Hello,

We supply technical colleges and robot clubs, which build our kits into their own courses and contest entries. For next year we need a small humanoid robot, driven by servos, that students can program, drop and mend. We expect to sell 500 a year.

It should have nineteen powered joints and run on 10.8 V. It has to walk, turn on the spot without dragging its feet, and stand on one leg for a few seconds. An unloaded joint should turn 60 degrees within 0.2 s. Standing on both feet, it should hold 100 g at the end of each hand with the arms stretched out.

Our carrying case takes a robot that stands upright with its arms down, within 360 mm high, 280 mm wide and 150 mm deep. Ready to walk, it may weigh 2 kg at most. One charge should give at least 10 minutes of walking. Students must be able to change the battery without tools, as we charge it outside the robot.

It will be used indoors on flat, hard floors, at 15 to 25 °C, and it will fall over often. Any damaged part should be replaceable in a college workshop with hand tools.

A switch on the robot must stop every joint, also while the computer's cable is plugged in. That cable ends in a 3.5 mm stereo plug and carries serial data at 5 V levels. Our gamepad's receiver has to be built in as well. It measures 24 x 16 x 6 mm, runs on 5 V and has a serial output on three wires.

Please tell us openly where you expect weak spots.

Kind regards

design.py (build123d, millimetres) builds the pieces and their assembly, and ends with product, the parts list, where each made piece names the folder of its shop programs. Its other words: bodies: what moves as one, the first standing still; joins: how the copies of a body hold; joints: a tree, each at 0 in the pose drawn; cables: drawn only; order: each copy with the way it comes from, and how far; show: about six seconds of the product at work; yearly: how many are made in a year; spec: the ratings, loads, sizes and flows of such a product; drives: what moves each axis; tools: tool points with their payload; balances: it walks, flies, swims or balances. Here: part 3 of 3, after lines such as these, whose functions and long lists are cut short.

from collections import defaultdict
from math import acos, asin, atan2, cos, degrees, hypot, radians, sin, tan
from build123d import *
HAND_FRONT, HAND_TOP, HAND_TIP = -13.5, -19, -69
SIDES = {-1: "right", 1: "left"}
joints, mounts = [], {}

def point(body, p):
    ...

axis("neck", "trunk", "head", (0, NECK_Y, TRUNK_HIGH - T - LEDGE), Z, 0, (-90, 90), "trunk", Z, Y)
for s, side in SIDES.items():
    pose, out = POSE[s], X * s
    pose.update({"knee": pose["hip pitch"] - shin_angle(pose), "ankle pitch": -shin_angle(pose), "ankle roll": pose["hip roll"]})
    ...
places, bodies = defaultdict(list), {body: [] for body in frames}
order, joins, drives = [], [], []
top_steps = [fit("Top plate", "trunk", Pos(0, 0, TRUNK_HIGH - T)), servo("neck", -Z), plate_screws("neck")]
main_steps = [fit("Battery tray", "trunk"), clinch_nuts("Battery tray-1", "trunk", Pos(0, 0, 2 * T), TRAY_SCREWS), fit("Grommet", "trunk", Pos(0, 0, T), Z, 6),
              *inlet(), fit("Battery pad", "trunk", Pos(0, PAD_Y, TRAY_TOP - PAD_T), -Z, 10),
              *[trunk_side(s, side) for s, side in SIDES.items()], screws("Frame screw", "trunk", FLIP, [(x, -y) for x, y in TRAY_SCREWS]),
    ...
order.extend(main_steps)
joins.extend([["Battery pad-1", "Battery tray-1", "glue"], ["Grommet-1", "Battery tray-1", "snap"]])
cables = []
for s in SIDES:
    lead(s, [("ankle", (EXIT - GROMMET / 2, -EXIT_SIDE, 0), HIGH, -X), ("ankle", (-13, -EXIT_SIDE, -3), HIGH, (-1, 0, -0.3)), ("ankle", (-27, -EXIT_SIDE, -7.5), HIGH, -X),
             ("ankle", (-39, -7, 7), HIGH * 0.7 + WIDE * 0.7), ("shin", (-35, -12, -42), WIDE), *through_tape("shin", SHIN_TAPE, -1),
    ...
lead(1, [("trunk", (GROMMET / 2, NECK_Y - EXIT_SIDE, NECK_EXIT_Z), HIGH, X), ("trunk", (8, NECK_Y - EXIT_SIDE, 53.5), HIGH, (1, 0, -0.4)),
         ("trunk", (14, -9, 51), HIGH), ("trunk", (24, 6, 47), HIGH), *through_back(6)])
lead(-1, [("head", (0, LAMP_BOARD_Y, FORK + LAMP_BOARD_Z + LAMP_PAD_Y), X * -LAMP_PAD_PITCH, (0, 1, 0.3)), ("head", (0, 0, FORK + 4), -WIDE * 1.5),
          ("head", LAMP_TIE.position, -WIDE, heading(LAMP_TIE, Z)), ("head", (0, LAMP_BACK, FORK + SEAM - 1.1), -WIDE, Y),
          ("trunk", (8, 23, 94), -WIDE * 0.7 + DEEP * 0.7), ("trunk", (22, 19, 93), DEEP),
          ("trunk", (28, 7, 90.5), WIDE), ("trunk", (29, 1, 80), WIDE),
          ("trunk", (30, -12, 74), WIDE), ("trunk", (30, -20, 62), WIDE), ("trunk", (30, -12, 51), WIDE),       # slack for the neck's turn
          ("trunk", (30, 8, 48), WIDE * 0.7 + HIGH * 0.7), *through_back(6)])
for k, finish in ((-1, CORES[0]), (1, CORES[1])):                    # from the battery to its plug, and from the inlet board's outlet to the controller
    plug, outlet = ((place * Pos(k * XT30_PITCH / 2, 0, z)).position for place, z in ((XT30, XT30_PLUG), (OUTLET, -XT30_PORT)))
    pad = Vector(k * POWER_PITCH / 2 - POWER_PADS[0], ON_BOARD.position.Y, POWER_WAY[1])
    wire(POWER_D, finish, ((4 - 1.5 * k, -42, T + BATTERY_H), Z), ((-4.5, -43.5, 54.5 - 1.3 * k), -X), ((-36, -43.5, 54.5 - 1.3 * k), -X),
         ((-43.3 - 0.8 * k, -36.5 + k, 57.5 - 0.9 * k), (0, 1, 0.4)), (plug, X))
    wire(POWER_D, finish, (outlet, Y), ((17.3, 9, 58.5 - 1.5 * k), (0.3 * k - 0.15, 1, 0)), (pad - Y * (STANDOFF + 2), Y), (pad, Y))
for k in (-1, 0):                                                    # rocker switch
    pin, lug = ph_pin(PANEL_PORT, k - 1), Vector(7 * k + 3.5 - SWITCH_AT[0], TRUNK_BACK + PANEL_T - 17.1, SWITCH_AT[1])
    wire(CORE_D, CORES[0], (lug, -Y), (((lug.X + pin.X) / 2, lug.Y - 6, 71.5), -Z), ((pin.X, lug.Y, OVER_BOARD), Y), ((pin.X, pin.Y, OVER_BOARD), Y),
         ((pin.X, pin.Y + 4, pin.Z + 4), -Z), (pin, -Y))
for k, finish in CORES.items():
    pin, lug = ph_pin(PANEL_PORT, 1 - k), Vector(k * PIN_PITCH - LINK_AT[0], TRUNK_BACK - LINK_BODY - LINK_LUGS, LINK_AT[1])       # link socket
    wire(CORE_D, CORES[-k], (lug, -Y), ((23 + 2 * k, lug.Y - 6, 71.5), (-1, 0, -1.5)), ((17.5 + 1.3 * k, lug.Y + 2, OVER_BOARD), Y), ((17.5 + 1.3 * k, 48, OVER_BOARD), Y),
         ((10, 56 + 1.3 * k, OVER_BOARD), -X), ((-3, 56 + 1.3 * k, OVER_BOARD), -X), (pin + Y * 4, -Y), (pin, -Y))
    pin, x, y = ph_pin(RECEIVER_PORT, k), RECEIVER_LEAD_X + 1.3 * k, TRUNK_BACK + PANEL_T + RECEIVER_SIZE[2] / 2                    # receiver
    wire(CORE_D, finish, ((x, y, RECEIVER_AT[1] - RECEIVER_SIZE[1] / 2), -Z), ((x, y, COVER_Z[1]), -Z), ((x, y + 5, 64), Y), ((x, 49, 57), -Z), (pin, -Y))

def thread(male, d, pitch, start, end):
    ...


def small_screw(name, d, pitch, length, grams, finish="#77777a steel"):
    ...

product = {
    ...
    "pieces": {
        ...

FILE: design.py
        "Horn screw": small_screw("low-head tapping screw 2x6, cross recess", 2, -0.6, 6, 0.14),
        "Case screw": small_screw("low-head screw M2x6 with locking patch, cross recess", 2, 0.4, 6, 0.15, "blackened steel"),
        "Frame screw": small_screw("low-head screw M2x5 with locking patch, cross recess", 2, 0.4, 5, 0.16, "nickel"),
        "Panel screw": small_screw("low-head screw M2x4 with locking patch, cross recess", 2, 0.4, 4, 0.14, "nickel"),
        "Centre screw": small_screw("wafer-head screw M3x8 with locking patch, cross recess", 3, 0.5, 8, 0.7),
        "Cap screw": small_screw("low-head tapping screw 2x7, cross recess", 2, -0.6, 7, 0.17),
        "Sole screw": {"bought": "countersunk screw M2x5 with locking patch", "material": "steel", "finish": "nickel", "grams": 0.15,
                       "threads": [thread(True, 2, 0.4, (0, 0, -1.25), (0, 0, -5))]},
        "Guard screw": {"bought": "ISO7045 M2.5x5"},
        "Guard nut": {"bought": "ISO10511 M2.5"},
        "Board screw": small_screw("pan-head screw M2.5x5 with locking patch, cross recess", 2.5, 0.45, 5, 0.45, "zinc steel"),
        "Saddle bolt": {"bought": "ISO10642 M2x6"},
        "Saddle nut": {"bought": "ISO10511 M2"},
    },
    "bodies": bodies,
    "joins": joins,
    "joints": joints,
    "drives": drives,
    "tools": [{"on": f"{side.title()} hand-1", "at": point(f"{side} hand", (0, HAND_FRONT, HAND_TIP)), "payload_kg": 0.1} for side in SIDES.values()],
    "balances": True,
    "cables": cables,
    "order": order,
    "show": [
        {"light": True, "seconds": 0.3},
        {"move": {"left shoulder roll": 70, "right shoulder roll": 78, "left elbow": 40, "right elbow": 40, "neck": 40,
                  "left hip roll": 22, "left ankle roll": 18}, "seconds": 1},
        {"move": {"left shoulder roll": -10, "right shoulder roll": 0, "left shoulder pitch": -30, "right shoulder pitch": 90, "right elbow": 0, "left elbow": 70, "neck": -40,
                  "left hip yaw": 12, "left hip roll": 8, "left hip pitch": 60, "left knee": 85, "left ankle pitch": 25, "left ankle roll": 8}, "seconds": 1.2},
        {"move": {"left shoulder pitch": 0, "right shoulder pitch": 0, "right elbow": 30, "left elbow": 30, "neck": 0,
                  "left hip yaw": 0, "left hip roll": 0, "left hip pitch": 0, "left knee": 0, "left ankle pitch": 0, "left ankle roll": 0}, "seconds": 1},
        {"move": {"right shoulder pitch": -30, "left shoulder pitch": 90, "left elbow": 0, "right elbow": 70, "neck": 40,
                  "right hip yaw": 12, "right hip roll": 8, "right hip pitch": 65, "right knee": 85, "right ankle pitch": 20, "right ankle roll": 8}, "seconds": 1.2},
        {"move": {joint["name"]: 0 for joint in joints}, "seconds": 1.2},
    ],
    "spec": {"grams": 1500, "volts": 10.8},
}
